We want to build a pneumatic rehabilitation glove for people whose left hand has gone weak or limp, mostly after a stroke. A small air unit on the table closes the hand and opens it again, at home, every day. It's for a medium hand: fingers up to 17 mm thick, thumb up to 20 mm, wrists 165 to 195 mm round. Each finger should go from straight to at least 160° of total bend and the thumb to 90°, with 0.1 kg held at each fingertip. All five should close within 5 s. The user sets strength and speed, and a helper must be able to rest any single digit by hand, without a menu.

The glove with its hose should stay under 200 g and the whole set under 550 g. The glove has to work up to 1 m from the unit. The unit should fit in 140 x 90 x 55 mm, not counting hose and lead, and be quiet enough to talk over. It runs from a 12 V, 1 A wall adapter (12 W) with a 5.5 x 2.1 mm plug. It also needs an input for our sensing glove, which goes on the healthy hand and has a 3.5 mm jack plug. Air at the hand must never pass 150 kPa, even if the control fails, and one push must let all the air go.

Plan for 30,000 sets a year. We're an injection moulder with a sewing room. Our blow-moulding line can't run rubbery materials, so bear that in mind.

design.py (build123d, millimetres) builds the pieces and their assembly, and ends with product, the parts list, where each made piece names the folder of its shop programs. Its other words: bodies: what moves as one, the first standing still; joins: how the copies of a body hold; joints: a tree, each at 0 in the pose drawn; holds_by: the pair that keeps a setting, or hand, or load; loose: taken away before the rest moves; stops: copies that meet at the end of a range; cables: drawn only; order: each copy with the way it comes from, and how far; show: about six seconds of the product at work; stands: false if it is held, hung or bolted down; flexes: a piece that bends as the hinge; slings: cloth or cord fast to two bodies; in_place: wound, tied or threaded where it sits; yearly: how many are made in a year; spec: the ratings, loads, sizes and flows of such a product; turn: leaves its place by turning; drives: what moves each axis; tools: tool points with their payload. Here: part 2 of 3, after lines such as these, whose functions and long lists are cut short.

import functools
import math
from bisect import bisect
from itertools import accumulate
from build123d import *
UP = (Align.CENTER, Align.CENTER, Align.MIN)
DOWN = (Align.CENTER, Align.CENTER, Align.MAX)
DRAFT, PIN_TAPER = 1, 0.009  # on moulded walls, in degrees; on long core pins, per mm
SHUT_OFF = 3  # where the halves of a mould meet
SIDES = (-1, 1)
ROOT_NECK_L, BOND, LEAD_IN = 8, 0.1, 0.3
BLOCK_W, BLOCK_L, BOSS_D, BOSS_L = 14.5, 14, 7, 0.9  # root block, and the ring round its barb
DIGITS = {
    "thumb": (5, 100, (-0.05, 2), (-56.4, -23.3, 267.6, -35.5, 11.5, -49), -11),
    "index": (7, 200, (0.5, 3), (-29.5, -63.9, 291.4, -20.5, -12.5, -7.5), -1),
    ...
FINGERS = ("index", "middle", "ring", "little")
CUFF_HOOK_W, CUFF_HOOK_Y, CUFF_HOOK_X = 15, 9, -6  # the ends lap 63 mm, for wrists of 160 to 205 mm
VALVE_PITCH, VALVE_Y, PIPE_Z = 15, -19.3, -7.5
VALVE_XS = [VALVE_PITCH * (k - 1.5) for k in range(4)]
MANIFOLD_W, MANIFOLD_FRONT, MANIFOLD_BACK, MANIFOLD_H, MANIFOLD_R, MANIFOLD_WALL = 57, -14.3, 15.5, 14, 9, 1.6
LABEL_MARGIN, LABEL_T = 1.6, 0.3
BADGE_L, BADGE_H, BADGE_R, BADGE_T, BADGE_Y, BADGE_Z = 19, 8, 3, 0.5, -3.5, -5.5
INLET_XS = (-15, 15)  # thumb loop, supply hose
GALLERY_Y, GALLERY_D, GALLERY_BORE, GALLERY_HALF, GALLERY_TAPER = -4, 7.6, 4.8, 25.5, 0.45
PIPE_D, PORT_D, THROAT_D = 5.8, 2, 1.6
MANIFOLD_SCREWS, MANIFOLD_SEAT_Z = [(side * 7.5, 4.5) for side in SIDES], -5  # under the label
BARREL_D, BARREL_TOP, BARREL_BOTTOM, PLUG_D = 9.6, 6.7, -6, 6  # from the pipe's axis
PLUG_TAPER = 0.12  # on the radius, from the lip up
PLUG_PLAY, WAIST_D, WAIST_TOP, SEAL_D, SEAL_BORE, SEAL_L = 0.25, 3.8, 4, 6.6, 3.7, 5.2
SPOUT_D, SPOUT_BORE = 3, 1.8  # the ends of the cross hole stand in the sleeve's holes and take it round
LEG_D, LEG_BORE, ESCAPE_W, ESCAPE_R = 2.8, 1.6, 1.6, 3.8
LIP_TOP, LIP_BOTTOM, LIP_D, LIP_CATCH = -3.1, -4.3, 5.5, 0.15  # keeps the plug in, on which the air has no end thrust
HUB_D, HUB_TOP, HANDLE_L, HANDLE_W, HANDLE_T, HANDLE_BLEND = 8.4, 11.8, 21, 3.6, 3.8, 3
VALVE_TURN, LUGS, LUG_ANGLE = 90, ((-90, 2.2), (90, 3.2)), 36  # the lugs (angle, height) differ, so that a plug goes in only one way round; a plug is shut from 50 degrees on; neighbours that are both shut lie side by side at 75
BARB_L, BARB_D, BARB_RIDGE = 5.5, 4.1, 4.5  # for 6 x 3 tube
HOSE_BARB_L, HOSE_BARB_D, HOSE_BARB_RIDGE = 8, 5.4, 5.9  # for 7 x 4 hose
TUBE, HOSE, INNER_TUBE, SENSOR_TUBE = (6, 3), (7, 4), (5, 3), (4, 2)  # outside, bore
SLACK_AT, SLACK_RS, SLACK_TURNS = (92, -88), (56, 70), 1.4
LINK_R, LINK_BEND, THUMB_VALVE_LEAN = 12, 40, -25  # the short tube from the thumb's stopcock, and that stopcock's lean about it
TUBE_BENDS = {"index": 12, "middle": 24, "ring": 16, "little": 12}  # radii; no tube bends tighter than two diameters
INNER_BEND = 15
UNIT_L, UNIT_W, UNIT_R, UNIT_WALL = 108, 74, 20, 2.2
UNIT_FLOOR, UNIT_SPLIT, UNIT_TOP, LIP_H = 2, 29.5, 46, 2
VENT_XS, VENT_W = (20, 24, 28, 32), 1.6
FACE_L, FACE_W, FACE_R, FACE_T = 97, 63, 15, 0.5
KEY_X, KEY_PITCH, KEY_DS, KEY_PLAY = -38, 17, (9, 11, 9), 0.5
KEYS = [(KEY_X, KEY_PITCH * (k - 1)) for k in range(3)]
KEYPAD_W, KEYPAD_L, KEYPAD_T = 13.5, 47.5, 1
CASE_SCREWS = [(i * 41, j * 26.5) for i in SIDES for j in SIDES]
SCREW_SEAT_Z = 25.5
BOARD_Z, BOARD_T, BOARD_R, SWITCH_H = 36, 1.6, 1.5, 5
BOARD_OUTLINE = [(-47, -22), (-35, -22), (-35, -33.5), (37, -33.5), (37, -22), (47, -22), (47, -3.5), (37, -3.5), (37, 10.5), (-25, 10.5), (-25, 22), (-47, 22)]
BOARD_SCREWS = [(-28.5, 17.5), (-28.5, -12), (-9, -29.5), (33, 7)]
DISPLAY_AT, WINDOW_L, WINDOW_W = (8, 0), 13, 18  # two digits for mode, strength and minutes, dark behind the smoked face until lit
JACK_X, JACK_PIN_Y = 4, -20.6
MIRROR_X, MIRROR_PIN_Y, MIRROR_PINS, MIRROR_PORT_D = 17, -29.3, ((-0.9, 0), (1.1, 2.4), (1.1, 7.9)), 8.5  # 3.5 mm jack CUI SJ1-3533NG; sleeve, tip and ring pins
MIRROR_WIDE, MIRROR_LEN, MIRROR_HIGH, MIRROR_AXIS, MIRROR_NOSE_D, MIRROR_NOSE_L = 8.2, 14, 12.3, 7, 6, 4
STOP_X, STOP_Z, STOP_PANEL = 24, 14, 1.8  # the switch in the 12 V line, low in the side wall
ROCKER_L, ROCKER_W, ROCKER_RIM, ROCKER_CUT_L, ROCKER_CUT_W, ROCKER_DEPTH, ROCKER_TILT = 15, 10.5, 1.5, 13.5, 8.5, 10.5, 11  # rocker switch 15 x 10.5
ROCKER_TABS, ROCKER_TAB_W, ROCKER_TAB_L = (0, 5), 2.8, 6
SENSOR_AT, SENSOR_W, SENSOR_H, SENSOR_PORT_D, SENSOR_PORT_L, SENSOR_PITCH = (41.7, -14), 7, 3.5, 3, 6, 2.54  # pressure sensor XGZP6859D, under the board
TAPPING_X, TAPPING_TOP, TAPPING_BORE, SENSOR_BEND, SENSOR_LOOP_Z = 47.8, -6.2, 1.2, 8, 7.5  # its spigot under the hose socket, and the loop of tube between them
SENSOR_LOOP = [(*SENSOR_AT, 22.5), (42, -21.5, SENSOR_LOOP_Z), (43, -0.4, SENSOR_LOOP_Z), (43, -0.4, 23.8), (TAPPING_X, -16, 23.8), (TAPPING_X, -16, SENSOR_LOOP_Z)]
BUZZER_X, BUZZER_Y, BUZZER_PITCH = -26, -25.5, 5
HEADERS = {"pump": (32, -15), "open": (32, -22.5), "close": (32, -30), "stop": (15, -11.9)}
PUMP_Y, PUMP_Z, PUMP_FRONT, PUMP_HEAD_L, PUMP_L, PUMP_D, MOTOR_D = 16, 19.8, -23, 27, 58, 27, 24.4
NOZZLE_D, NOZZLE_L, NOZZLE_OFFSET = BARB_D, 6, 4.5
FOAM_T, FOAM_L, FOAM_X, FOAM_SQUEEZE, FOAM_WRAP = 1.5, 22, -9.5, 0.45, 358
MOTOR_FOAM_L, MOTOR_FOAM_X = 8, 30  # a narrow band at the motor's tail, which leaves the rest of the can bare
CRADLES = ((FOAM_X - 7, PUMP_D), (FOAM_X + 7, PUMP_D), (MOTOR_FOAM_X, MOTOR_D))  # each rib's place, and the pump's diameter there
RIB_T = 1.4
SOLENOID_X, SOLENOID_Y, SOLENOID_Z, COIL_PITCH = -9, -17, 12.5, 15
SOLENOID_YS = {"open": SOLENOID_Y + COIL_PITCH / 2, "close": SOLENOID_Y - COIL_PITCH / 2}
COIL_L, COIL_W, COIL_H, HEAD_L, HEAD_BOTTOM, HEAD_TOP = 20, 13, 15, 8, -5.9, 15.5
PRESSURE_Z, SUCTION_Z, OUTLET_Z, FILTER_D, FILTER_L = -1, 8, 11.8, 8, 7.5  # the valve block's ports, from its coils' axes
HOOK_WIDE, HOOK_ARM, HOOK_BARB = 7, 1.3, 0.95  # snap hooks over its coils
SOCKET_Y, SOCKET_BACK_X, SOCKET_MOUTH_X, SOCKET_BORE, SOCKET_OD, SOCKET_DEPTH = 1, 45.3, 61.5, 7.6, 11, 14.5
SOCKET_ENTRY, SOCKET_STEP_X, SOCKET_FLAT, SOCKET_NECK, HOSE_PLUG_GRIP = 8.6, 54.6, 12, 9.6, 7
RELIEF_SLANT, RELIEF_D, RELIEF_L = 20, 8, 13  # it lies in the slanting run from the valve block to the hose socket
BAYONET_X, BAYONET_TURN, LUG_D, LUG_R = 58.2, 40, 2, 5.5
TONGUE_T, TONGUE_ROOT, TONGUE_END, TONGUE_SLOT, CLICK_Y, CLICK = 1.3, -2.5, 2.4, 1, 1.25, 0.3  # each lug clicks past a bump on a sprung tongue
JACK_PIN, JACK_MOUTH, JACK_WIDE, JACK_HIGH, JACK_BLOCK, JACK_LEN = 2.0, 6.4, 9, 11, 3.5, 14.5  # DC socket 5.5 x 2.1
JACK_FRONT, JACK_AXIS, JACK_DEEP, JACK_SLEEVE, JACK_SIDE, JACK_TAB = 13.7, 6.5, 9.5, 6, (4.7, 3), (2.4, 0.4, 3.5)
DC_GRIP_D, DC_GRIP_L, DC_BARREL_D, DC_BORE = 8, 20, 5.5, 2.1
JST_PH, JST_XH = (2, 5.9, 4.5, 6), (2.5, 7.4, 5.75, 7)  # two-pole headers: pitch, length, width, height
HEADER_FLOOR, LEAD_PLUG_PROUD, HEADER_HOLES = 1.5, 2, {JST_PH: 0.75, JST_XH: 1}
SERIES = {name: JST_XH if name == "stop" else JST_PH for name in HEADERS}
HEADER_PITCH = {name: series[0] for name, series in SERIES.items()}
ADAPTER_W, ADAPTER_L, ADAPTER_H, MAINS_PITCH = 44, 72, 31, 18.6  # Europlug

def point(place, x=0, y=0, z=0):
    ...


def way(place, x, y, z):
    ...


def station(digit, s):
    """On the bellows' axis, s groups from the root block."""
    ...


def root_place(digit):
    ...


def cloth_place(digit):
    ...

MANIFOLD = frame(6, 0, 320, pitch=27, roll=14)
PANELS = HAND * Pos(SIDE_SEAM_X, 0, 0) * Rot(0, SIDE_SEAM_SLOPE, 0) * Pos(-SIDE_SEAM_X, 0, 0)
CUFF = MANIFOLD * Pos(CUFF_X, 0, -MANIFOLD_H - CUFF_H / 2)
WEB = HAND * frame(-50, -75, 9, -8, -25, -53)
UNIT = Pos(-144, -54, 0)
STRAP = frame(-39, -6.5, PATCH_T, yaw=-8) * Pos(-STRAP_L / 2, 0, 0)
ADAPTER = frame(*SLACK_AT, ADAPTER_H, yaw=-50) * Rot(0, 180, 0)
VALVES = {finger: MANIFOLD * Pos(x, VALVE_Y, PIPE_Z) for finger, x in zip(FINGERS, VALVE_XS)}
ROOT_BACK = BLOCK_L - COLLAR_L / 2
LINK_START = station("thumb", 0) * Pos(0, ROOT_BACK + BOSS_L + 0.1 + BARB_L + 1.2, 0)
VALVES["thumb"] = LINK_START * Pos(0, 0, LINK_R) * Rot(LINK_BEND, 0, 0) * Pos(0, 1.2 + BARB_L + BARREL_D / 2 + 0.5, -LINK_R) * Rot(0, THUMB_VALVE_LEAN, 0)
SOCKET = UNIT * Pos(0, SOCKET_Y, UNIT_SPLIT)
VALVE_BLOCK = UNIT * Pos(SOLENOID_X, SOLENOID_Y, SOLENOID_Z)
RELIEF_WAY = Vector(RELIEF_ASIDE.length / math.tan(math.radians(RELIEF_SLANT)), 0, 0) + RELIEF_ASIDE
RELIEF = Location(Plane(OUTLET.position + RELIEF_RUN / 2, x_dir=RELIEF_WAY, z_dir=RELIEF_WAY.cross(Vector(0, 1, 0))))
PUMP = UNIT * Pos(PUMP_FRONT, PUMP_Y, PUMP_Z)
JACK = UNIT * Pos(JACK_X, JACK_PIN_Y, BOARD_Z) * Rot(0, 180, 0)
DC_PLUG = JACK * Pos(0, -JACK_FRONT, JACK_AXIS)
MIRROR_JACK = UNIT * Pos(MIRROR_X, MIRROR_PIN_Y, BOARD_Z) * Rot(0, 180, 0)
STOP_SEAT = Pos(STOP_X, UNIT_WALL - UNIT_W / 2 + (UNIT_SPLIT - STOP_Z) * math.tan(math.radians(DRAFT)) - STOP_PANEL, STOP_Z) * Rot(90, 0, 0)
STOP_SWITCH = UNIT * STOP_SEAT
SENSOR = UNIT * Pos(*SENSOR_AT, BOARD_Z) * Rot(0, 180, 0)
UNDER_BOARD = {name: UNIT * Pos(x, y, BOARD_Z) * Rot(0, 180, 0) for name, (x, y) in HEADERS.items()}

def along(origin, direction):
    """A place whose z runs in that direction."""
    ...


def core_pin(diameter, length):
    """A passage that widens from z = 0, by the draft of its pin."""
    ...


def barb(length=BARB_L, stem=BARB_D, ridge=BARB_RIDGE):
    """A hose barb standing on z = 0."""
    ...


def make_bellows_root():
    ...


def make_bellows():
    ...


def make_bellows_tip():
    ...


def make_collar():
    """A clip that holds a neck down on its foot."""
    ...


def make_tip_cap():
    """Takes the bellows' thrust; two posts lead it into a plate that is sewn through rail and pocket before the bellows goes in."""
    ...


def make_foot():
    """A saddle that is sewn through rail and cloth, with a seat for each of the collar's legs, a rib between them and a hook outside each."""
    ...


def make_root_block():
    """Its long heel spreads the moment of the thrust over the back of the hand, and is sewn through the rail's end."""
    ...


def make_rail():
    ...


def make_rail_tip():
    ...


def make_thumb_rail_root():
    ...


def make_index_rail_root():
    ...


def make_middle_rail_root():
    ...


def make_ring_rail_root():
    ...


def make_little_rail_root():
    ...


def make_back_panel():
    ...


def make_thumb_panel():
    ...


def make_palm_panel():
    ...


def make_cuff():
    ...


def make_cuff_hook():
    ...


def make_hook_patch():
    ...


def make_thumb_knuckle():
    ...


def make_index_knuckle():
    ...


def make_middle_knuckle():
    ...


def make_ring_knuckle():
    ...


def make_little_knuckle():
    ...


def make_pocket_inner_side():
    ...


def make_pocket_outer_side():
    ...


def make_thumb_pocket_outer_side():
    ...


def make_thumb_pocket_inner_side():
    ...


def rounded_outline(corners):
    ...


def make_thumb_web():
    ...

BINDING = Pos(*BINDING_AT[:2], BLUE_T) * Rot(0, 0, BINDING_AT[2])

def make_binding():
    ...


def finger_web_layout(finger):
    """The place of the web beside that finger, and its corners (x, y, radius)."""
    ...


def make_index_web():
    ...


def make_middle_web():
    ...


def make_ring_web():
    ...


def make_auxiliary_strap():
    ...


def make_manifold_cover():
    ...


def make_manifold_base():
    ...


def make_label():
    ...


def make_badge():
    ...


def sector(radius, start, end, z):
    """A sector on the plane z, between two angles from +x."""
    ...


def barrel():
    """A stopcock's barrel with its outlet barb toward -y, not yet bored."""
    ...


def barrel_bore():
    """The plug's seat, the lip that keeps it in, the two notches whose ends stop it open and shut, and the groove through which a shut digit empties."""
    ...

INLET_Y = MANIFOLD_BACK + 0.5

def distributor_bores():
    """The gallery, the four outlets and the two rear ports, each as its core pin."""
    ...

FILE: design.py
def make_distributor():
    """One gallery that feeds the four finger stopcocks and the thumb loop"""
    body, bore, (gallery, outlets, inlets) = barrel(), barrel_bore(), distributor_bores()
    barbs = barb(), barb(HOSE_BARB_L, HOSE_BARB_D, HOSE_BARB_RIDGE)
    with BuildPart() as distributor:
        with Locations(along((-GALLERY_HALF - 1, GALLERY_Y, PIPE_Z), (1, 0, 0))):
            Cylinder(GALLERY_D / 2, 2 * GALLERY_HALF + 1, align=UP)
        for x in VALVE_XS:
            with Locations(along((x, GALLERY_Y, PIPE_Z), (0, -1, 0))):
                Cylinder(PIPE_D / 2, GALLERY_Y - VALVE_Y, align=UP)
            add(Pos(x, VALVE_Y, PIPE_Z) * body)
        for x, end in zip(INLET_XS, barbs):
            with Locations(along((x, GALLERY_Y, PIPE_Z), (0, 1, 0))):
                Cylinder(PIPE_D / 2, INLET_Y - GALLERY_Y, align=UP)
            add(along((x, INLET_Y, PIPE_Z), (0, 1, 0)) * end)
        add([gallery, *outlets, *inlets, *(Pos(x, VALVE_Y, PIPE_Z) * bore for x in VALVE_XS)], mode=Mode.SUBTRACT)
    return distributor.part


def make_gallery_cap():
    """Closes the hole that the gallery's core leaves"""
    with BuildPart() as cap:
        Cylinder(GALLERY_D / 2, 1.2, align=UP)
        Cylinder(GALLERY_BORE / 2 + 0.16, 1.2, align=DOWN)
    return cap.part


def make_thumb_valve_body():
    body, bore = barrel(), barrel_bore()
    with BuildPart() as valve:
        add(body)
        add(along((0, 0, 0), (0, 1, 0)) * barb(BARREL_D / 2 + 0.5 + BARB_L))
        add(bore, mode=Mode.SUBTRACT)
        Cylinder(PORT_D / 2, 30, rotation=(90, 0, 0), mode=Mode.SUBTRACT)
    return valve.part


PLUG_END = BARREL_BOTTOM + 0.1


def make_valve_plug():
    lugs = [(sector(BARREL_D / 2 - 0.05, at - LUG_ANGLE / 2, at + LUG_ANGLE / 2, BARREL_TOP - high), high) for at, high in LUGS]
    r, groove, hub_z, handle_z = (PLUG_D - PLUG_PLAY) / 2, (LIP_D - PLUG_PLAY) / 2, BARREL_TOP + 0.05, HUB_TOP - HANDLE_T
    with BuildPart() as spouts:
        Cylinder(SPOUT_D / 2, PLUG_D, rotation=(90, 0, 0))
        with Locations(along((0, 0, 0), (-1, 0, 0))):
            Cylinder(LEG_D / 2, PLUG_D, align=UP)
        Cylinder(groove, PLUG_D, mode=Mode.INTERSECT)
    with BuildPart() as plug:
        for z, draft in ((handle_z, 0), (HUB_TOP, HANDLE_T * math.tan(math.radians(2 * DRAFT)))):
            with BuildSketch(Plane.XY.offset(z)) as handle:  # the wings blend into the hub
                SlotOverall(HANDLE_L - 2 * draft, HANDLE_W - 2 * draft, rotation=90)
                Circle(HUB_D / 2 - draft)
                fillet(handle.vertices().filter_by(lambda at: abs(at.Y) < HUB_D / 2 and abs(at.X) < HANDLE_W), HANDLE_BLEND + draft)
        loft(ruled=True)
        fillet(plug.faces().sort_by(Axis.Z)[-1].edges(), 0.5)
        with BuildSketch(Plane.XZ):
            Polygon((0, PLUG_END), (groove - 0.1, PLUG_END), (LIP_D / 2 + LIP_CATCH, LIP_BOTTOM - 0.55), (LIP_D / 2 + LIP_CATCH, LIP_BOTTOM - 0.15), (groove, LIP_BOTTOM - 0.15), (groove, LIP_TOP - 0.3), (WAIST_D / 2, LIP_TOP - 0.2), (WAIST_D / 2, WAIST_TOP - 0.1),
                    (r + PLUG_TAPER - 0.03, WAIST_TOP), (r + PLUG_TAPER, hub_z), (HUB_D / 2 - 0.08, hub_z), (HUB_D / 2 - 0.05, handle_z), (0, handle_z), align=None)
        revolve(axis=Axis.Z)
        add(spouts.part)
        for lug, high in lugs:
            extrude(lug, amount=handle_z - BARREL_TOP + high, dir=(0, 0, 1), taper=-0.6 * DRAFT)
        with BuildSketch(Plane.XZ):  # cored from both ends
            Polygon((0, 2), (0.9, 2), (1, WAIST_TOP + 0.6), (1.8, WAIST_TOP + 1.4), (1.9, hub_z + 1), (2.5, hub_z + 2), (2.6, HUB_TOP + 1), (0, HUB_TOP + 1), align=None)
            Polygon((0, PLUG_END), (1.75, PLUG_END), (1.7, LIP_BOTTOM), (1, LIP_TOP - 0.5), (0.9, -2), (0, -2), align=None)
        revolve(axis=Axis.Z, mode=Mode.SUBTRACT)
        Cylinder(SPOUT_BORE / 2, 2 * PLUG_D, rotation=(90, 0, 0), mode=Mode.SUBTRACT)
        with Locations(along((0, 0, 0), (-1, 0, 0))):
            Cylinder(LEG_BORE / 2, PLUG_D, align=UP, mode=Mode.SUBTRACT)
    return plug.part


def make_plug_seal():
    with BuildPart() as seal:
        Cylinder(SEAL_D / 2, SEAL_L)
        chamfer(seal.edges().filter_by(GeomType.CIRCLE), LEAD_IN)
        Cylinder(SEAL_BORE / 2, SEAL_L, mode=Mode.SUBTRACT)
        Cylinder(SPOUT_D / 2, 2 * PLUG_D, rotation=(90, 0, 0), mode=Mode.SUBTRACT)
        with Locations(along((0, 0, 0), (-1, 0, 0))):
            Cylinder(LEG_D / 2, PLUG_D, align=UP, mode=Mode.SUBTRACT)
    return seal.part


# ================================================================ tubes, as sold by the metre
def corners_between(a, da, b, db, radius, over=()):
    """The corners of a way that leaves a along da and b along db, in bends of that radius."""
    near, far = a + da, b + db
    for _ in range(100):
        between = [near, *over, far]
        near, far = ((corner + at + d * radius * math.tan(math.radians(d.get_angle(toward - corner) / 2))) / 2 for at, d, corner, toward in ((a, da, near, between[1]), (b, db, far, between[-2])))
    return [near, *over, far]


def tube(size, start, end, through=(), radius=None, corners=(), frenet=False):
    """start, end: (place, mouth, direction into the tube, length and stem of the barb). The ends swell over their barbs.

    With a radius it runs in straight lengths and bends; without, it hangs in a curve through those points."""
    # The bore is stretched by a third there, and drawn 0.25 under the barb
    outside, bore = size
    ends = [(point(place, *mouth), way(place, *direction), length, stem) for place, mouth, direction, length, stem in (start, end)]
    (a, da, la, _), (b, db, lb, _) = ends
    with BuildPart() as part:
        with BuildLine() as path:
            if radius:
                FilletPolyline(a, *(corners or corners_between(a + da * (la + 1), da, b + db * (lb + 1), db, radius, through)), b, radius=radius)
            else:
                Line(a, a + da * (la + 1))
                Spline(a + da * (la + 1), *through, b + db * (lb + 1), tangents=(da, -db), tangent_scalars=(1.1, 1.1))
                Line(b + db * (lb + 1), b)
        for diameter, mode in ((outside, Mode.ADD), (bore, Mode.SUBTRACT)):
            with BuildSketch(Plane(origin=a, z_dir=da)):
                Circle(diameter / 2)
            sweep(path=path.wire(), is_frenet=frenet, mode=mode)
            for mouth, direction, length, stem in ends:
                r = math.sqrt(diameter**2 + (stem - 0.25) ** 2 - bore**2) / 2
                with BuildSketch(Plane(along(mouth, direction) * Rot(90, 0, 0))):
                    Polygon((0, 0), (r, 0), (r, length), (diameter / 2 - 0.1, length + 1), (0, length + 1), align=None)
                revolve(axis=Axis(mouth, direction), mode=mode)
    return part.part


def root_port(digit):
    return station(digit, 0), (0, ROOT_BACK + BOSS_L + 0.1, 0), (0, 1, 0), BARB_L, BARB_D


def valve_port(digit, side):
    return VALVES[digit], (0, side * (BARREL_D / 2 + 0.5), 0), (0, side, 0), BARB_L, BARB_D


def finger_tube(finger):
    return tube(TUBE, valve_port(finger, -1), root_port(finger), radius=TUBE_BENDS[finger])


def make_index_tube():
    return finger_tube("index")


def make_middle_tube():
    return finger_tube("middle")


def make_ring_tube():
    return finger_tube("ring")


def make_little_tube():
    return finger_tube("little")


def make_thumb_link():
    return tube(TUBE, valve_port("thumb", -1), root_port("thumb"), radius=LINK_R, corners=[point(LINK_START, 0, LINK_R * math.tan(math.radians(LINK_BEND / 2)))])


def make_thumb_loop():
    return tube(TUBE, (MANIFOLD, (INLET_XS[0], INLET_Y + 0.1, PIPE_Z), (0, 1, 0), BARB_L, BARB_D), valve_port("thumb", 1), [(-14, 32, 331), (-24.5, 37.5, 331.5), (-35.5, 35, 326.5), (-40, 28.5, 315.5), (-39.5, 27, 304)])


HOSE_PLUG_END = SOCKET_MOUTH_X + 0.1 + HOSE_PLUG_GRIP


def make_supply_hose():
    steps, (inner, outer) = round(8 * SLACK_TURNS), SLACK_RS
    slack = [point(Pos(*SLACK_AT, HOSE[0] / 2 + 0.3) * Rot(0, 0, -45 * k), inner + (outer - inner) * k / steps) for k in range(1, steps + 1)]
    return tube(HOSE, (MANIFOLD, (INLET_XS[1], INLET_Y + 0.1, PIPE_Z), (0, 1, 0), HOSE_BARB_L, HOSE_BARB_D), (SOCKET, (HOSE_PLUG_END + 0.1, 0, 0), (1, 0, 0), HOSE_BARB_L, HOSE_BARB_D),
                [(25, 47, 321), (33, 67, 304), (42, 80, 270), (58, 78, 205), (95, 45, 110), (132, -20, 35), (146, -80, 8), *slack, (21, -85, 3.8), (19, -50, 3.8), (4, -30, 4.5), (-17, -30, 8), (-40, -43, 19)], frenet=True)


def pump_port(side):
    return PUMP, (-0.5, 0, side * NOZZLE_OFFSET), (-1, 0, 0), NOZZLE_L - 0.5, NOZZLE_D


BLOCK_PORTS = {"pressure": ((-HEAD_L, 0, PRESSURE_Z), -1), "suction": ((-HEAD_L, 0, SUCTION_Z), -1), "hose": ((0, COIL_PITCH / 2, OUTLET_Z), 1), "filter": ((0, -COIL_PITCH / 2, OUTLET_Z), 1)}


def block_port(name):
    (x, y, z), side = BLOCK_PORTS[name]
    return VALVE_BLOCK, (x + side * 0.5, y, z), (side, 0, 0), NOZZLE_L - 0.5, NOZZLE_D


def make_pressure_tube():
    return tube(INNER_TUBE, pump_port(-1), block_port("pressure"), radius=INNER_BEND, corners=u_turn(-1, "pressure"))


def make_suction_tube():
    return tube(INNER_TUBE, pump_port(1), block_port("suction"), radius=INNER_BEND, corners=u_turn(1, "suction"))


def u_turn(side, name):
    x, (_, y, z) = PUMP_FRONT - NOZZLE_L - 1.2 - INNER_BEND, BLOCK_PORTS[name][0]
    return [point(UNIT, x, PUMP_Y, PUMP_Z + side * NOZZLE_OFFSET), point(VALVE_BLOCK, x - SOLENOID_X, y, z)]


def relief_port(side):
    return RELIEF, (side * (RELIEF_D / 2 + 0.5), 0, 0), (side, 0, 0), BARB_L, BARB_D


def make_outlet_tube():
    return tube(INNER_TUBE, block_port("hose"), relief_port(-1), radius=INNER_BEND, corners=[RELIEF.position - RELIEF_WAY / 2])


def make_relief_tube():
    return tube(INNER_TUBE, relief_port(1), (SOCKET, (SOCKET_BACK_X - 0.1, 0, 0), (-1, 0, 0), BARB_L, BARB_D), radius=INNER_BEND, corners=[RELIEF.position + RELIEF_WAY / 2])


def make_sensor_tube():
    ends = [(SENSOR, (0, 0, SENSOR_H + 0.1)), (SOCKET * Rot(180, 0, 0), (TAPPING_X, 0, -TAPPING_TOP))]
    corners = [point(UNIT, *at) for at in (*SENSOR_LOOP, (TAPPING_X, SOCKET_Y, SENSOR_LOOP_Z))]
    return tube(SENSOR_TUBE, *[(place, mouth, (0, 0, 1), SENSOR_PORT_L, SENSOR_PORT_D) for place, mouth in ends], radius=SENSOR_BEND, corners=corners)


# ================================================================ pump unit
LID_Z = UNIT_TOP - FACE_T - UNIT_WALL
BOARD_TOP = BOARD_Z + BOARD_T
JACK_HOLE_D = DC_GRIP_D + 2.5


def half_case(height, inset, radius):
    """From the split to that height, with its far edge rounded."""
    with BuildPart() as body:
        with BuildSketch(Plane.XY.offset(UNIT_SPLIT)):
            RectangleRounded(UNIT_L - 2 * inset, UNIT_W - 2 * inset, UNIT_R - inset)
        extrude(amount=height - UNIT_SPLIT, taper=DRAFT)
        fillet(body.faces().sort_by(Axis.Z)[-1 if height > UNIT_SPLIT else 0].edges(), radius)
    return body.part


def case_ports(length=6):
    """The holes at the split: for the hose socket's neck, the power plug and the plug of the mirror glove."""
    with BuildPart() as neck:
        with BuildSketch(Plane.YZ.offset(UNIT_L / 2 - 5)):
            with Locations((SOCKET_Y, UNIT_SPLIT)):
                RegularPolygon(SOCKET_NECK / 2 + 0.1, 6, major_radius=False)
        extrude(amount=length)
    return [neck.part, *(along((x, 4 - UNIT_W / 2, UNIT_SPLIT), (0, -1, 0)) * Cylinder(d / 2, length, align=UP) for x, d in ((JACK_X, JACK_HOLE_D), (MIRROR_X, MIRROR_PORT_D)))]


def lip_gaps(margin):
    """Where the lip between the halves gives way to the ports."""
    with BuildSketch() as gaps:
        with Locations((UNIT_L / 2, SOCKET_Y), (JACK_X, -UNIT_W / 2), (MIRROR_X - 1, -UNIT_W / 2)):
            Rectangle(13.6 + margin, 13.6 + margin)
    return gaps.sketch


def switch_seat(length=2):
    """The stop switch's cut-out, and the flat recess that brings the wall to the thickness its catches take."""
    with BuildPart() as seat:
        with BuildSketch(Plane(STOP_SEAT)):
            RectangleRounded(ROCKER_L + 1, ROCKER_W + 1, 1.5)
        extrude(amount=length)
        with BuildSketch(Plane(STOP_SEAT)):
            Rectangle(ROCKER_CUT_L, ROCKER_CUT_W)
        extrude(amount=-STOP_PANEL - 0.3)
    return seat.part


HOOK_X, HOOK_CATCH = SOLENOID_X + COIL_L / 2, SOLENOID_Z + COIL_H / 2 + 0.05
HOOKS = [(SOLENOID_Y + side * ((COIL_PITCH + COIL_W) / 2 + 0.3), side) for side in SIDES]  # face, and the side that the arm lies on


def hook_windows():
    """Up through the floor to the underside of each hook."""
    shut, drafted = (HOOK_CATCH * math.tan(math.radians(angle)) for angle in (SHUT_OFF, DRAFT / 2))
    with BuildPart() as windows:
        with BuildSketch(Plane.YZ.offset(HOOK_X)):
            for face, side in HOOKS:
                Polygon(*[(face + side * y, z) for y, z in ((0, HOOK_CATCH), (-2.2, HOOK_CATCH), (-2.2 - shut, 0), (drafted, 0))[::side]], align=None)
        extrude(amount=HOOK_WIDE, both=True)
        with BuildSketch(Plane.XZ):
            with Locations((HOOK_X, 0)):
                Trapezoid(HOOK_WIDE + 0.4 + 2 * shut, HOOK_CATCH + 1, 90 - SHUT_OFF, align=(Align.CENTER, Align.MIN))
        extrude(amount=UNIT_W, both=True, mode=Mode.INTERSECT)
    return windows.part


def screw_wells():
    with BuildPart() as wells:
        with Locations(*[(x, y, UNIT_FLOOR) for x, y in CASE_SCREWS]):
            Cone(3.45, 3, SCREW_SEAT_Z - UNIT_FLOOR, align=UP)
    return wells.part


def make_case_bottom():
    outside, room, ports = half_case(UNIT_FLOOR, 0, 3), half_case(UNIT_FLOOR + UNIT_WALL, UNIT_WALL, 1), case_ports()
    windows, wells, seat, gaps = hook_windows(), screw_wells(), switch_seat(), lip_gaps(0.4)
    floor, coil_top = UNIT_FLOOR + UNIT_WALL, SOLENOID_Z + COIL_H / 2
    with BuildPart() as case:
        add(outside)
        add(room, mode=Mode.SUBTRACT)
        with BuildSketch(Plane.XY.offset(UNIT_SPLIT)):  # lip that locates the top
            RectangleRounded(UNIT_L - UNIT_WALL - 0.1, UNIT_W - UNIT_WALL - 0.1, UNIT_R - UNIT_WALL / 2 - 0.05)
            RectangleRounded(UNIT_L - 2 * UNIT_WALL, UNIT_W - 2 * UNIT_WALL, UNIT_R - UNIT_WALL, mode=Mode.SUBTRACT)
            add(gaps, mode=Mode.SUBTRACT)
        extrude(amount=LIP_H)
        add([*ports, seat], mode=Mode.SUBTRACT)
        with Locations(*[(x, y, floor - 1) for x, y in CASE_SCREWS]):  # screw wells
            Cone(4.9, 4.4, SCREW_SEAT_Z + 2 - floor + 1, align=UP)
        add(wells, mode=Mode.SUBTRACT)
        with Locations(*[(x, y, SCREW_SEAT_Z) for x, y in CASE_SCREWS]):
            Cylinder(1.7, UNIT_WALL, align=UP, mode=Mode.SUBTRACT)
        for x, diameter in CRADLES:  # cradle of the pump
            with BuildSketch(Plane.XY.offset(floor - 0.5)):
                with Locations((x, PUMP_Y)):
                    Rectangle(RIB_T, diameter + 4)
            extrude(amount=PUMP_Z - 5 - floor, taper=DRAFT / 2)
            with Locations(along((x, PUMP_Y, PUMP_Z), (1, 0, 0))):
                Cylinder(diameter / 2 + FOAM_T - FOAM_SQUEEZE, 2 * RIB_T, mode=Mode.SUBTRACT)
        with BuildSketch(Plane.XY.offset(floor - 0.5)):  # its end stop; a screw well stops it the other way
            with Locations((PUMP_FRONT - 0.6 - RIB_T / 2, PUMP_Y)):
                Rectangle(RIB_T, 16)
        extrude(amount=7.5, taper=DRAFT / 2)
        with BuildSketch(Plane.XY.offset(floor - 0.5)):  # beds of the valve block's two coils
            with Locations(*[(SOLENOID_X + x, y) for y in SOLENOID_YS.values() for x in (3, COIL_L - 3)]):
                Rectangle(RIB_T, COIL_W - 2)
        extrude(amount=SOLENOID_Z - COIL_H / 2 - floor + 0.5)
        with BuildSketch(Plane.XY.offset(floor - 0.5)):  # their end stops
            with Locations(*[(SOLENOID_X + x, y) for y in SOLENOID_YS.values() for x in (-RIB_T / 2 - 0.1, COIL_L + RIB_T / 2 + 0.1)]):
                Rectangle(RIB_T, COIL_W - 2)
        extrude(amount=2.8)
        with BuildSketch(Plane.XY.offset(floor - 0.5)):  # the wall between them
            with Locations((HOOK_X, SOLENOID_Y)):
                Rectangle(COIL_L - 4, COIL_PITCH - COIL_W - 0.3)
        extrude(amount=coil_top - floor - 3, taper=DRAFT / 2)
        for face, side in HOOKS:  # a snap hook over each, with a window under it
            with BuildSketch(Plane.XY.offset(floor - 0.5)):
                with Locations((HOOK_X, face + side * (HOOK_ARM - HOOK_BARB + 0.4) / 2)):
                    Rectangle(HOOK_WIDE, HOOK_ARM + HOOK_BARB + 0.4)
                with Locations((HOOK_X, face + side * (HOOK_ARM + 0.2) / 2)):
                    Rectangle(HOOK_WIDE + 4, HOOK_ARM + 0.6)
            extrude(amount=HOOK_CATCH + 2.5 - floor + 0.5, taper=DRAFT / 2)
            with BuildSketch(Plane.YZ.offset(HOOK_X)):  # lead-in
                Polygon(*[(face + side * y, HOOK_CATCH + z) for y, z in ((-1.15, -0.2), (0.6, 3), (-1.15, 3))], align=None)
            extrude(amount=HOOK_WIDE, both=True, mode=Mode.SUBTRACT)
        add(windows, mode=Mode.SUBTRACT)
        with BuildSketch(Plane.XY.offset(UNIT_FLOOR)):  # vents under the motor
            with Locations(*[(x, PUMP_Y - 4) for x in VENT_XS]):
                SlotOverall(18, VENT_W, rotation=90)
            with Locations(*[(BUZZER_X + x, BUZZER_Y) for x in (-6, -2, 2, 6)]):  # and under the buzzer
                SlotOverall(12, VENT_W, rotation=90)
        extrude(amount=UNIT_WALL, mode=Mode.SUBTRACT)
    return case.part


def make_case_top():
    outside, room, ports = half_case(UNIT_TOP, 0, 4), half_case(LID_Z, UNIT_WALL, 2), case_ports()
    gaps = lip_gaps(0)
    with BuildPart() as case:
        add(outside)
        add(room, mode=Mode.SUBTRACT)
        with BuildSketch(Plane.XY.offset(UNIT_SPLIT)):  # step for the lip
            RectangleRounded(UNIT_L - UNIT_WALL + 0.1, UNIT_W - UNIT_WALL + 0.1, UNIT_R - UNIT_WALL / 2 + 0.05)
            add(gaps, mode=Mode.SUBTRACT)
        extrude(amount=LIP_H + 0.2, mode=Mode.SUBTRACT)
        add(ports, mode=Mode.SUBTRACT)
        with BuildSketch(Plane.XY.offset(UNIT_TOP)):  # recess for the face
            RectangleRounded(FACE_L + 0.3, FACE_W + 0.3, FACE_R + 0.15)
        extrude(amount=-FACE_T, mode=Mode.SUBTRACT)
        for (x, y), d in zip(KEYS, KEY_DS):
            with Locations((x, y, LID_Z)):
                Cylinder((d + KEY_PLAY) / 2, UNIT_WALL, align=UP, mode=Mode.SUBTRACT)
        with BuildSketch(Plane.XY.offset(LID_Z)):  # window over the display
            with Locations(DISPLAY_AT):
                RectangleRounded(WINDOW_L, WINDOW_W, 1)
        extrude(amount=UNIT_WALL, mode=Mode.SUBTRACT)
        with Locations(*[(x, y, SCREW_SEAT_Z + 2) for x, y in CASE_SCREWS]):
            Cone(2.9, 3.1, LID_Z - SCREW_SEAT_Z - 1.5, align=UP)
            Cone(1.17, 1.02, LID_Z - SCREW_SEAT_Z - 2, align=UP, mode=Mode.SUBTRACT)
        with Locations(*[(x, y, BOARD_TOP) for x, y in BOARD_SCREWS]):
            Cone(2.25, 2.35, LID_Z - BOARD_TOP + 0.5, align=UP)
            Cylinder(0.87, LID_Z - BOARD_TOP, align=UP, mode=Mode.SUBTRACT)
        for x, diameter in CRADLES:  # ribs that hold the pump down
            with BuildSketch(Plane.XY.offset(LID_Z + 0.5)):
                with Locations((x, PUMP_Y)):
                    Rectangle(RIB_T, 10)
            extrude(amount=PUMP_Z + 11 - LID_Z, taper=DRAFT / 2)
            with Locations(along((x, PUMP_Y, PUMP_Z), (1, 0, 0))):
                Cylinder(diameter / 2 + FOAM_T - FOAM_SQUEEZE, 2 * RIB_T, mode=Mode.SUBTRACT)
    return case.part


def make_face_panel():
    with BuildPart() as face:
        with BuildSketch():
            RectangleRounded(FACE_L, FACE_W, FACE_R)
            for at, d in zip(KEYS, KEY_DS):
                with Locations(at):
                    Circle((d + KEY_PLAY) / 2, mode=Mode.SUBTRACT)
        extrude(amount=FACE_T)
    return face.part


def make_keypad():
    """Three lit keys on one mat, which stands on the board."""
    with BuildPart() as keypad:
        with BuildSketch(Plane.XY.offset(LID_Z - KEYPAD_T)):
            with Locations((KEY_X, 0)):
                RectangleRounded(KEYPAD_W, KEYPAD_L, 4)
        extrude(amount=KEYPAD_T)
        with BuildSketch(Plane.XY.offset(LID_Z - KEYPAD_T)):
            with Locations(*[(KEY_X + i * (KEYPAD_W / 2 - 1.6), j * KEY_PITCH / 2) for i in SIDES for j in SIDES]):
                Circle(1.4)
        extrude(amount=BOARD_TOP - LID_Z + KEYPAD_T, taper=DRAFT)
        for (x, y), d in zip(KEYS, KEY_DS):
            with Locations((x, y, LID_Z)):
                Cylinder(d / 2, UNIT_TOP + 0.4 - LID_Z, align=UP)
            with Locations((x, y, BOARD_TOP + SWITCH_H + 0.25)):  # recess over the switch
                Cone(2.8, 2.6, 1, align=DOWN, mode=Mode.SUBTRACT)
        fillet(keypad.edges().group_by(Axis.Z)[-1], 0.5)
    return keypad.part

def make_board():
    outline = rounded_outline([(x, y, BOARD_R) for x, y in BOARD_OUTLINE])
    with BuildPart() as board:
        extrude(outline, amount=BOARD_T)
        with BuildSketch():
            with Locations(*BOARD_SCREWS):
                Circle(1.35)
            for name, (x, y) in HEADERS.items():
                with Locations(*[(x + side * HEADER_PITCH[name] / 2, y) for side in SIDES]):
                    Circle(HEADER_HOLES[SERIES[name]] / 2)
            with Locations(*[(BUZZER_X + side * BUZZER_PITCH / 2, BUZZER_Y) for side in SIDES]):
                Circle(0.5)
            with Locations((JACK_X, JACK_PIN_Y), (JACK_X, JACK_PIN_Y - JACK_SLEEVE)):
                SlotOverall(3, 1)
            with Locations((JACK_X - JACK_SIDE[0], JACK_PIN_Y - JACK_SIDE[1])):
                SlotOverall(3, 1, rotation=90)
            with Locations(*[(MIRROR_X + x, MIRROR_PIN_Y + y) for x, y in MIRROR_PINS]):
                SlotOverall(2, 1)
        extrude(amount=BOARD_T, mode=Mode.SUBTRACT)
    return board.part


def socket_bore():
    with BuildPart() as bore:
        with BuildSketch():
            r, wide, floor, end = SOCKET_BORE / 2, SOCKET_ENTRY / 2, SOCKET_MOUTH_X - SOCKET_DEPTH, SOCKET_BACK_X - BARB_L - 1  # the O-ring passes the slots untouched
            Polygon((end, 0), (end, PORT_D / 2), (floor, PORT_D / 2 + 0.1), (floor, r - 0.04), (SOCKET_STEP_X - 1.2, r + 0.04), (SOCKET_STEP_X, wide),
                    (SOCKET_MOUTH_X - 0.4, wide + 0.05), (SOCKET_MOUTH_X, wide + 0.4), (SOCKET_MOUTH_X, 0), align=None)
        revolve(axis=Axis.X)
    return bore.part


def bayonet_slot():
    """The upper of the socket's two L-slots. Its rigid side takes the thrust; the other is a tongue whose bump keeps the lug from turning back."""
    half, turn = LUG_D / 2 + 0.1, math.radians(BAYONET_TURN)
    near, far = SOCKET_ENTRY / 2 * math.sin(turn) - LUG_D / 2, LUG_R * math.sin(turn) + half
    inner, outer, mouth = BAYONET_X - half, BAYONET_X + half, SOCKET_MOUTH_X + 1
    back, bump = inner - TONGUE_T, inner + 2 * half - LUG_D + CLICK
    with BuildPart() as slot:
        with BuildSketch():
            Polygon((inner, TONGUE_ROOT), (inner + TONGUE_SLOT, TONGUE_ROOT), (inner + TONGUE_SLOT, -half), (outer, -half), (outer, near), (mouth, near), (mouth, far), (back - TONGUE_SLOT, far),
                    (back - TONGUE_SLOT, TONGUE_ROOT), (back, TONGUE_ROOT), (back, TONGUE_END), (inner, TONGUE_END), (bump, CLICK_Y + 0.1), (bump, CLICK_Y - 0.1), (inner, CLICK_Y - 0.7), align=None)
        extrude(amount=SOCKET_OD)
    return slot.part


def tapping_bore():
    return along((TAPPING_X, 0, 0), (0, 0, -1)) * core_pin(TAPPING_BORE, SENSOR_PORT_L - TAPPING_TOP + 1)


def make_hose_socket():
    """A bayonet socket, trapped between the case's halves, with a barb inside and a spigot for the pressure sensor's tube."""
    bore, wall, slot, tapping = socket_bore(), UNIT_L / 2, bayonet_slot(), tapping_bore()
    spout = along((SOCKET_BACK_X, 0, 0), (-1, 0, 0)) * barb(BARB_L + 0.1)
    with BuildPart() as socket:
        with BuildSketch():
            Polygon((SOCKET_BACK_X, 0), (SOCKET_BACK_X, SOCKET_NECK / 2 + 0.2), (wall - UNIT_WALL - 0.2, SOCKET_NECK / 2 + 0.2), (wall - UNIT_WALL - 0.2, SOCKET_NECK / 2 - 0.2),
                    (wall + 0.1, SOCKET_NECK / 2 - 0.2), (wall + 0.1, SOCKET_OD / 2 + 0.7), (SOCKET_MOUTH_X, SOCKET_OD / 2 + 0.3), (SOCKET_MOUTH_X, 0), align=None)
        revolve(axis=Axis.X)
        with BuildSketch():  # flange behind the wall
            with Locations((wall - UNIT_WALL - 0.95, 0)):
                Rectangle(1.5, SOCKET_FLAT + 1)
        extrude(amount=SOCKET_FLAT / 2, both=True, taper=DRAFT / 2)
        with BuildSketch(Plane.YZ.offset(wall - UNIT_WALL - 0.5)):  # the hexagon takes the bayonet's torque
            RegularPolygon(SOCKET_NECK / 2, 6, major_radius=False)
        extrude(amount=UNIT_WALL + 1)
        add(spout)
        with Locations((TAPPING_X, 0, 0)):
            Cone(SENSOR_PORT_D / 2 - 0.05, SENSOR_PORT_D / 2 + 0.08, SENSOR_PORT_L - TAPPING_TOP, align=DOWN)
        add([bore, slot, Rot(180, 0, 0) * slot, tapping], mode=Mode.SUBTRACT)
    return socket.part


RING_X = SOCKET_MOUTH_X - SOCKET_DEPTH + 4.2


def make_hose_plug():
    tip, ring = SOCKET_MOUTH_X - SOCKET_DEPTH + 1.5, RING_X
    r, wide, groove = SOCKET_BORE / 2 - 0.12, SOCKET_ENTRY / 2 - 0.12, 2.6
    with BuildPart() as plug:
        with BuildSketch():
            Polygon((tip, 0), (tip, r - 0.5), (tip + 0.5, r), (ring - 1.05, r), (ring - 1.05, groove), (ring + 1.05, groove), (ring + 1.05, r), (SOCKET_STEP_X - 1, r), (SOCKET_STEP_X + 0.2, wide),
                    (SOCKET_MOUTH_X + 0.1, wide), (SOCKET_MOUTH_X + 0.1, 5.1), (SOCKET_MOUTH_X + 2, 5.1), (HOSE_PLUG_END, 4.2), (HOSE_PLUG_END, 0), align=None)
        revolve(axis=Axis.X)
        add(along((HOSE_PLUG_END, 0, 0), (1, 0, 0)) * barb(HOSE_BARB_L, HOSE_BARB_D, HOSE_BARB_RIDGE))
        with Locations((BAYONET_X, 0, 0)):
            Cylinder(LUG_D / 2, 2 * LUG_R)  # bayonet lugs
        with Locations(along((tip, 0, 0), (1, 0, 0))):
            Cone(1.7, 1.4, HOSE_PLUG_END + HOSE_BARB_L - tip, align=UP, mode=Mode.SUBTRACT)
    return plug.part


def foam_wrap(diameter, length):
    with BuildPart() as foam:
        with BuildSketch():
            with Locations((0, diameter / 2 + FOAM_T / 2)):
                Rectangle(length, FOAM_T)
        revolve(axis=Axis.X, revolution_arc=FOAM_WRAP)
    return foam.part


def make_foam_sleeve():
    return foam_wrap(PUMP_D, FOAM_L)


def make_motor_foam():
    return foam_wrap(MOTOR_D, MOTOR_FOAM_L)


# ================================================================ bought units
def nozzle():
    return Pos(0, 0, -1) * barb(NOZZLE_L + 1, NOZZLE_D)


def make_pump():
    """Diaphragm pump on a 370 motor: outlet below, inlet above."""
    spout = nozzle()
    with BuildPart() as pump:
        with Locations(along((0, 0, 0), (1, 0, 0))):
            Cylinder(PUMP_D / 2, PUMP_HEAD_L, align=UP)
            Cylinder(MOTOR_D / 2, PUMP_L, align=UP)
        chamfer(pump.edges().filter_by(GeomType.CIRCLE).group_by(Axis.X)[0] + pump.edges().filter_by(GeomType.CIRCLE).group_by(Axis.X)[-1], 0.8)
        with Locations(along((PUMP_L, 0, 0), (1, 0, 0))):
            Cylinder(3.2, 1.5, align=UP)
        with Locations(*[(PUMP_L + 1.2, -6, side * 5.5 - 1) for side in SIDES]):
            Box(2.6, 0.4, 2)  # solder tags
        for side in SIDES:
            add(along((0, 0, side * NOZZLE_OFFSET), (-1, 0, 0)) * spout)
            with Locations(along((8, 0, side * NOZZLE_OFFSET), (-1, 0, 0))):
                Cylinder(PORT_D / 2, 20, align=UP, mode=Mode.SUBTRACT)
    return pump.part


def make_valve_block():
    """Two 3/2 valves on one head, drawn at rest: the hose's port and the filter's are both open to the pump's outlet. Each coil switches its port to the pump's inlet."""
    spout = nozzle()
    with BuildPart() as block:
        with Locations(*[(COIL_L / 2, side * COIL_PITCH / 2, 0) for side in SIDES]):
            Box(COIL_L, COIL_W, COIL_H)
            Box(COIL_L - 2.4, COIL_W, COIL_H - 2.4, mode=Mode.SUBTRACT)  # the yoke's window
            Cylinder(COIL_W / 2 - 0.5, COIL_L - 1, rotation=(0, 90, 0))
        with Locations((0, 0, HEAD_BOTTOM)):
            Box(HEAD_L, COIL_PITCH + COIL_W, HEAD_TOP - HEAD_BOTTOM, align=(Align.MAX, Align.CENTER, Align.MIN))
        for (x, y, z), side in BLOCK_PORTS.values():
            add(along((x, y, z), (side, 0, 0)) * spout)
            with Locations(along((-HEAD_L / 2, y, z), (side, 0, 0))):
                Cylinder(PORT_D / 2, HEAD_L / 2 + NOZZLE_L, align=UP, mode=Mode.SUBTRACT)
        with BuildSketch(Plane.YZ.offset(-HEAD_L / 2)):  # the gallery from the pump's outlet to both seats
            with Locations((0, (PRESSURE_Z + OUTLET_Z) / 2)):
                Rectangle(COIL_PITCH + 3, OUTLET_Z - PRESSURE_Z + 3)
            with Locations((0, PRESSURE_Z + 1.5)):
                Rectangle(COIL_PITCH - 3, HEAD_TOP, align=(Align.CENTER, Align.MIN), mode=Mode.SUBTRACT)
        extrude(amount=1.5, both=True, mode=Mode.SUBTRACT)
    return block.part


def make_relief_valve():
    """Air passes between its two barbs; the spring lies in the dome."""
    spout = barb(RELIEF_D / 2 + 0.5 + BARB_L)
    with BuildPart() as valve:
        with Locations((0, 0, 3)):
            Cylinder(RELIEF_D / 2, RELIEF_L, align=DOWN)
        chamfer(valve.edges().filter_by(GeomType.CIRCLE), 0.5)
        for side in SIDES:
            add(along((0, 0, 0), (side, 0, 0)) * spout)
        Cylinder(PORT_D / 2, 30, rotation=(0, 90, 0), mode=Mode.SUBTRACT)
    return valve.part


def make_intake_filter():
    with BuildPart() as cap:
        Cylinder(FILTER_D / 2, FILTER_L, align=UP)
        chamfer(cap.edges().filter_by(GeomType.CIRCLE), 0.8)
        Cylinder(NOZZLE_D / 2 - 0.1, NOZZLE_L, align=UP, mode=Mode.SUBTRACT)
    return cap.part


def make_o_ring():
    with BuildPart() as ring:
        Torus(3.25, 0.75)
    return ring.part


def tapping_screw(d, length, head, height):
    with BuildPart() as screw:
        Cylinder(head / 2, height, align=UP)
        fillet(screw.edges().group_by(Axis.Z)[-1], 0.4 * height)
        Cylinder(d / 2, length - 0.8 * d, align=DOWN)
        with Locations((0, 0, -length)):
            Cone(0.1 * d, d / 2, 0.8 * d, align=UP)
        with Locations(*[Location((0, 0, height), angle) for angle in (0, 90)]):
            Box(0.55 * head, 0.12 * head, 0.5 * height, align=DOWN, mode=Mode.SUBTRACT)
    return screw.part


def make_small_screw():
    return tapping_screw(2.2, 6.5, 4.2, 1.8)


def make_case_screw():
    return tapping_screw(2.9, 9.5, 5.5, 2.4)


def make_rubber_foot():
    with BuildPart() as foot:
        Cone(4.2, 5, UNIT_FLOOR, align=DOWN)
    return foot.part


def make_power_socket():
    back, (wide, thick, long), (side, ahead) = JACK_LEN - JACK_FRONT, JACK_TAB, JACK_SIDE
    with BuildPart() as jack:
        with Locations((0, JACK_BLOCK / 2 - JACK_FRONT, JACK_HIGH / 2)):
            Box(JACK_WIDE, JACK_BLOCK, JACK_HIGH)
        with Locations((0, back, JACK_AXIS / 2)):
            Box(JACK_WIDE, JACK_LEN - 1, JACK_AXIS, align=(Align.CENTER, Align.MAX, Align.CENTER))
        with Locations(Location((0, back, JACK_AXIS), (90, 0, 0))):
            Cylinder(0.9 * (JACK_HIGH - JACK_AXIS), JACK_LEN - 1, align=UP)
        with Locations(Location((0, -JACK_FRONT, JACK_AXIS), (90, 0, 0))):
            Cylinder(JACK_MOUTH / 2, JACK_DEEP, align=DOWN, mode=Mode.SUBTRACT)
        with Locations(Location((0, JACK_DEEP - JACK_FRONT, JACK_AXIS), (90, 0, 0))):
            Cylinder(JACK_PIN / 2 + 0.06, JACK_DEEP - 1, align=UP)  # split centre pin, sprung
        with Locations((0, 0, -long / 2), (0, -JACK_SLEEVE, -long / 2)):
            Box(wide, thick, long)
        with Locations((side - 0.05, -ahead, 0)):
            Box(thick + 0.1, wide, 2 * long)
    return jack.part


def make_mirror_socket():
    front = -1.2
    with BuildPart() as jack:
        with Locations((0.8, front, 0)):
            Box(MIRROR_WIDE, MIRROR_LEN, MIRROR_HIGH, align=(Align.CENTER, Align.MIN, Align.MIN))
        with Locations(along((0, front - MIRROR_NOSE_L, MIRROR_AXIS), (0, 1, 0))):
            Cylinder(MIRROR_NOSE_D / 2, MIRROR_NOSE_L, align=UP)
            Cylinder(1.8, MIRROR_LEN + 1, align=UP, mode=Mode.SUBTRACT)
        with Locations(*[(-x, y, 0) for x, y in MIRROR_PINS]):
            Box(1.5, 0.3, 3.5, align=DOWN)
    return jack.part


def make_pressure_sensor():
    with BuildPart() as sensor:
        Box(SENSOR_W, SENSOR_W, SENSOR_H, align=UP)
        Cylinder(SENSOR_PORT_D / 2, SENSOR_H + SENSOR_PORT_L, align=UP)
        chamfer(sensor.edges().group_by(Axis.Z)[-1], LEAD_IN)
        with Locations((0, 0, SENSOR_H / 2)):
            Cylinder(0.5, SENSOR_H + SENSOR_PORT_L, align=UP, mode=Mode.SUBTRACT)
        with GridLocations(SENSOR_PITCH, 0, 3, 1):
            Box(0.6, SENSOR_W + 3.4, 0.25, align=UP)  # leads
    return sensor.part


def make_switch_housing():
    with BuildPart() as housing:
        Box(ROCKER_L, ROCKER_W, ROCKER_RIM, align=UP)
        fillet(housing.edges().filter_by(Axis.Z), 1)
        chamfer(housing.faces().sort_by(Axis.Z)[-1].edges(), 0.5)
        Box(ROCKER_CUT_L - 0.2, ROCKER_CUT_W - 0.2, ROCKER_DEPTH, align=DOWN)
        with BuildSketch(Plane.XZ):  # a sprung catch at each end
            end, behind = ROCKER_CUT_L / 2 - 0.2, -STOP_PANEL - 0.05
            Polygon((end, behind), (end + 0.7, behind), (end + 0.7, behind - 0.4), (end, -0.65 * ROCKER_DEPTH), align=None)
            mirror(about=Plane.YZ)
        extrude(amount=1.8, both=True)
        with Locations((0, 0, -4)):  # well for the rocker
            Box(ROCKER_CUT_L - 2.3, ROCKER_CUT_W - 1.7, ROCKER_L, align=UP, mode=Mode.SUBTRACT)
        with Locations((0, 0, ROCKER_RIM / 2)):
            Cylinder(0.65, ROCKER_CUT_W - 0.8, rotation=(90, 0, 0), mode=Mode.SUBTRACT)
        with Locations(*[(x, 0, -ROCKER_DEPTH) for x in ROCKER_TABS]):
            Box(0.8, ROCKER_TAB_W, ROCKER_TAB_L, align=DOWN)
    return housing.part


def make_switch_rocker():
    r, top = ROCKER_CUT_L / 2 - 1.3, ROCKER_RIM / 2 + 0.3
    rise = top + r * math.tan(math.radians(ROCKER_TILT))
    with BuildPart() as level:
        with BuildSketch(Plane.XZ):
            Circle(r)
            Polygon((0, top), (-r, rise), (-r, -2), (r, -2), (r, rise), align=None, mode=Mode.INTERSECT)
        extrude(amount=ROCKER_CUT_W / 2 - 1, both=True)
        Cylinder(0.6, ROCKER_CUT_W - 0.9, rotation=(90, 0, 0))
    with BuildPart() as rocker:
        with Locations(Location((0, 0, ROCKER_RIM / 2), (0, -ROCKER_TILT, 0))):
            add(level.part)
    return rocker.part


def make_power_plug():
    with BuildPart() as plug:
        with Locations(along((0, 0, 0), (0, -1, 0))):
            Cone(DC_GRIP_D / 2, DC_GRIP_D / 2 - 1, DC_GRIP_L, align=UP)
            Cylinder(DC_BARREL_D / 2, JACK_DEEP - 0.2, align=DOWN)
            Cylinder(DC_BORE / 2, JACK_DEEP, align=DOWN, mode=Mode.SUBTRACT)
    return plug.part


def make_adapter():
    with BuildPart() as adapter:
        with Locations((0, -4, ADAPTER_H / 2)):
            Box(ADAPTER_W, ADAPTER_L, ADAPTER_H)
        fillet(adapter.edges().filter_by(Axis.Z), 6)
        fillet(adapter.faces().sort_by(Axis.Z)[-1].edges(), 3)
        with BuildSketch(Plane.XY.offset(-17)) as nose:
            Polygon((17.6, 0), (12.6, 6.8), (-12.6, 6.8), (-17.6, 0), (-12.6, -6.8), (12.6, -6.8), align=None)
            fillet(nose.vertices(), 2)
        extrude(amount=17)
        with Locations(*[(side * MAINS_PITCH / 2, 0, -17) for side in SIDES]):
            Cylinder(2, 19, align=DOWN)
        with Locations(Location((0, -9 - ADAPTER_L / 2, ADAPTER_H / 2), (90, 0, 0))):
            Cone(3.8, 2.8, 10)  # bend relief
    return adapter.part


def lead_header(pitch, length, width, height):
    with BuildPart() as header:
        Box(length, width, height, align=UP)
        with Locations((0, 0, HEADER_FLOOR)):
            Box(length - 1, width - 1, height, align=UP, mode=Mode.SUBTRACT)
        with Locations((0, width / 2, HEADER_FLOOR)):
            Box(1.6, 1.2, height, align=UP, mode=Mode.SUBTRACT)  # keyway
        with Locations(*[(side * pitch / 2, 0, 0) for side in SIDES]):
            Cylinder(0.3, 3.4, align=DOWN)
    return header.part


def lead_housing(length, width, height):
    with BuildPart() as plug:
        with Locations((0, 0, HEADER_FLOOR)):
            Box(length - 0.95, width - 0.95, height - HEADER_FLOOR + 0.1, align=UP)
        with Locations((0, width / 2 - 0.5, HEADER_FLOOR)):
            Box(1.4, 0.9, height - HEADER_FLOOR + 0.1, align=UP)  # key
        with Locations((0, 0, height + LEAD_PLUG_PROUD)):
            Box(length, width, LEAD_PLUG_PROUD - 0.1, align=DOWN)
    return plug.part


def make_lead_socket():
    return lead_header(*JST_PH)


def make_lead_plug():
    return lead_housing(*JST_PH[1:])


def make_stop_lead_socket():
    return lead_header(*JST_XH)


def make_stop_lead_plug():
    return lead_housing(*JST_XH[1:])


# ================================================================ assembly
GROUPS = [(digit, k) for digit, (count, *_) in DIGITS.items() for k in range(1, count + 1)]
COLLARS = [(digit, k) for digit, k in GROUPS if k < DIGITS[digit][0]]
TIPS = [(digit, count) for digit, (count, *_) in DIGITS.items()]
MIDDLES = [(digit, k) for digit, k in COLLARS if k > 1]
OUTPUTS = [name for name in HEADERS if name != "stop"]
BADGE = MANIFOLD * Pos(-MANIFOLD_W / 2, BADGE_Y, -MANIFOLD_H) * Rot(0, DRAFT, 0) * Pos(0, 0, MANIFOLD_H + BADGE_Z) * Rot(0, -90, 0) * Rot(0, 0, 90)

if __name__ == "__main__":
    bellows_root, bellows, bellows_tip, rail, rail_tip = make_bellows_root(), make_bellows(), make_bellows_tip(), make_rail(), make_rail_tip()
    collar, foot, tip_cap, root_block, plug, seal = make_collar(), make_foot(), make_tip_cap(), make_root_block(), make_valve_plug(), make_plug_seal()
    inner_side, outer_side, hook_patch = make_pocket_inner_side(), make_pocket_outer_side(), make_hook_patch()
    small_screw, case_screw, rubber_foot = make_small_screw(), make_case_screw(), make_rubber_foot()
    lead_socket, lead_plug = make_lead_socket(), make_lead_plug()
    assembly = Compound(children=[
        PANELS * make_back_panel(),  # Back panel-1
        PANELS * make_thumb_panel(),  # Thumb panel-1
        PANELS * make_palm_panel(),  # Palm panel-1
        CUFF * make_cuff(),  # Cuff-1
        CUFF * Pos(0, CUFF_HOOK_Y, 0) * make_cuff_hook(),  # Cuff hook-1
        WEB * make_thumb_web(),  # Thumb web-1
        WEB * BINDING * make_binding(),  # Binding-1
        finger_web_layout("index")[0] * make_index_web(),  # Index web-1
        finger_web_layout("middle")[0] * make_middle_web(),  # Middle web-1
        finger_web_layout("ring")[0] * make_ring_web(),  # Ring web-1
        cloth_place("thumb") * make_thumb_knuckle(),  # Thumb knuckle-1
        cloth_place("index") * make_index_knuckle(),  # Index knuckle-1
        cloth_place("middle") * make_middle_knuckle(),  # Middle knuckle-1
        cloth_place("ring") * make_ring_knuckle(),  # Ring knuckle-1
        cloth_place("little") * make_little_knuckle(),  # Little knuckle-1
        cloth_place("thumb") * make_thumb_pocket_inner_side(),  # Thumb pocket inner side-1
        cloth_place("thumb") * make_thumb_pocket_outer_side(),  # Thumb pocket outer side-1
        *[cloth_place(finger) * inner_side for finger in FINGERS],  # Finger pocket inner side
        *[cloth_place(finger) * outer_side for finger in FINGERS],  # Finger pocket outer side
        station("thumb", 0) * make_thumb_rail_root(),  # Thumb rail root-1
        station("index", 0) * make_index_rail_root(),  # Index rail root-1
        station("middle", 0) * make_middle_rail_root(),  # Middle rail root-1
        station("ring", 0) * make_ring_rail_root(),  # Ring rail root-1
        station("little", 0) * make_little_rail_root(),  # Little rail root-1
        *[station(digit, k - 1) * rail for digit, k in MIDDLES],  # Rail tape
        *[station(digit, k - 1) * rail_tip for digit, k in TIPS],  # Rail tip
        *[root_place(digit) * root_block for digit in DIGITS],  # Root block
        *[station(digit, 0.5) * bellows_root for digit in DIGITS],  # Bellows root
        *[station(digit, k - 0.5) * bellows for digit, k in MIDDLES],  # Bellows
        *[station(digit, k - 0.5) * bellows_tip for digit, k in TIPS],  # Bellows tip
        *[station(*group) * collar for group in COLLARS],  # Collar
        *[station(*tip) * tip_cap for tip in TIPS],  # Tip cap
        *[station(*group) * foot for group in COLLARS],  # Collar foot
        MANIFOLD * make_manifold_cover(),  # Manifold cover-1
        MANIFOLD * make_manifold_base(),  # Manifold base-1
        MANIFOLD * make_distributor(),  # Distributor-1
        MANIFOLD * along((GALLERY_HALF, GALLERY_Y, PIPE_Z), (1, 0, 0)) * make_gallery_cap(),  # Gallery cap-1
        *[MANIFOLD * Pos(x, y, MANIFOLD_SEAT_Z) * small_screw for x, y in MANIFOLD_SCREWS],  # Manifold screw
        MANIFOLD * Pos(0, 0, -LABEL_T) * make_label(),  # Label-1
        BADGE * make_badge(),  # Badge-1
        VALVES["thumb"] * make_thumb_valve_body(),  # Thumb valve body-1
        *[VALVES[digit] * plug for digit in DIGITS],  # Valve plug
        *[VALVES[digit] * seal for digit in DIGITS],  # Plug seal
        make_index_tube(),  # Index tube-1
        make_middle_tube(),  # Middle tube-1
        make_ring_tube(),  # Ring tube-1
        make_little_tube(),  # Little tube-1
        make_thumb_link(),  # Thumb link tube-1
        make_thumb_loop(),  # Thumb loop tube-1
        make_supply_hose(),  # Supply hose-1
        SOCKET * make_hose_plug(),  # Hose plug-1
        SOCKET * along((RING_X, 0, 0), (1, 0, 0)) * make_o_ring(),  # O-ring-1
        UNIT * make_case_bottom(),  # Case bottom-1
        UNIT * make_case_top(),  # Case top-1
        UNIT * Pos(0, 0, UNIT_TOP - FACE_T) * make_face_panel(),  # Face panel-1
        UNIT * make_keypad(),  # Keypad-1
        UNIT * Pos(0, 0, BOARD_Z) * make_board(),  # Control board-1
        *[UNIT * Pos(x, y, BOARD_Z) * Rot(180, 0, 0) * small_screw for x, y in BOARD_SCREWS],  # Board screw
        *[UNIT * Pos(x, y, SCREW_SEAT_Z) * Rot(180, 0, 0) * case_screw for x, y in CASE_SCREWS],  # Case screw
        *[UNIT * Pos(x, y, UNIT_FLOOR) * rubber_foot for x, y in CASE_SCREWS],  # Rubber foot
        SOCKET * make_hose_socket(),  # Hose socket-1
        RELIEF * make_relief_valve(),  # Relief valve-1
        PUMP * make_pump(),  # Air pump-1
        UNIT * Pos(FOAM_X, PUMP_Y, PUMP_Z) * make_foam_sleeve(),  # Foam sleeve-1
        UNIT * Pos(MOTOR_FOAM_X, PUMP_Y, PUMP_Z) * make_motor_foam(),  # Motor foam-1
        VALVE_BLOCK * make_valve_block(),  # Solenoid valve-1
        VALVE_BLOCK * along((0.5, -COIL_PITCH / 2, OUTLET_Z), (1, 0, 0)) * make_intake_filter(),  # Intake filter-1
        make_pressure_tube(),  # Pressure tube-1
        make_suction_tube(),  # Suction tube-1
        make_outlet_tube(),  # Outlet tube-1
        make_relief_tube(),  # Relief tube-1
        make_sensor_tube(),  # Sensor tube-1
        SENSOR * make_pressure_sensor(),  # Pressure sensor-1
        JACK * make_power_socket(),  # Power socket-1
        MIRROR_JACK * make_mirror_socket(),  # Mirror glove socket-1
        STOP_SWITCH * make_switch_housing(),  # Stop switch-1
        STOP_SWITCH * make_switch_rocker(),  # Stop rocker-1
        *[UNDER_BOARD[name] * lead_socket for name in OUTPUTS],  # Lead socket
        *[UNDER_BOARD[name] * lead_plug for name in OUTPUTS],  # Lead plug
        UNDER_BOARD["stop"] * make_stop_lead_socket(),  # Stop lead socket-1
        UNDER_BOARD["stop"] * make_stop_lead_plug(),  # Stop lead plug-1
        DC_PLUG * make_power_plug(),  # Power plug-1
        ADAPTER * make_adapter(),  # Mains adapter-1
        STRAP * make_auxiliary_strap(),  # Auxiliary strap-1
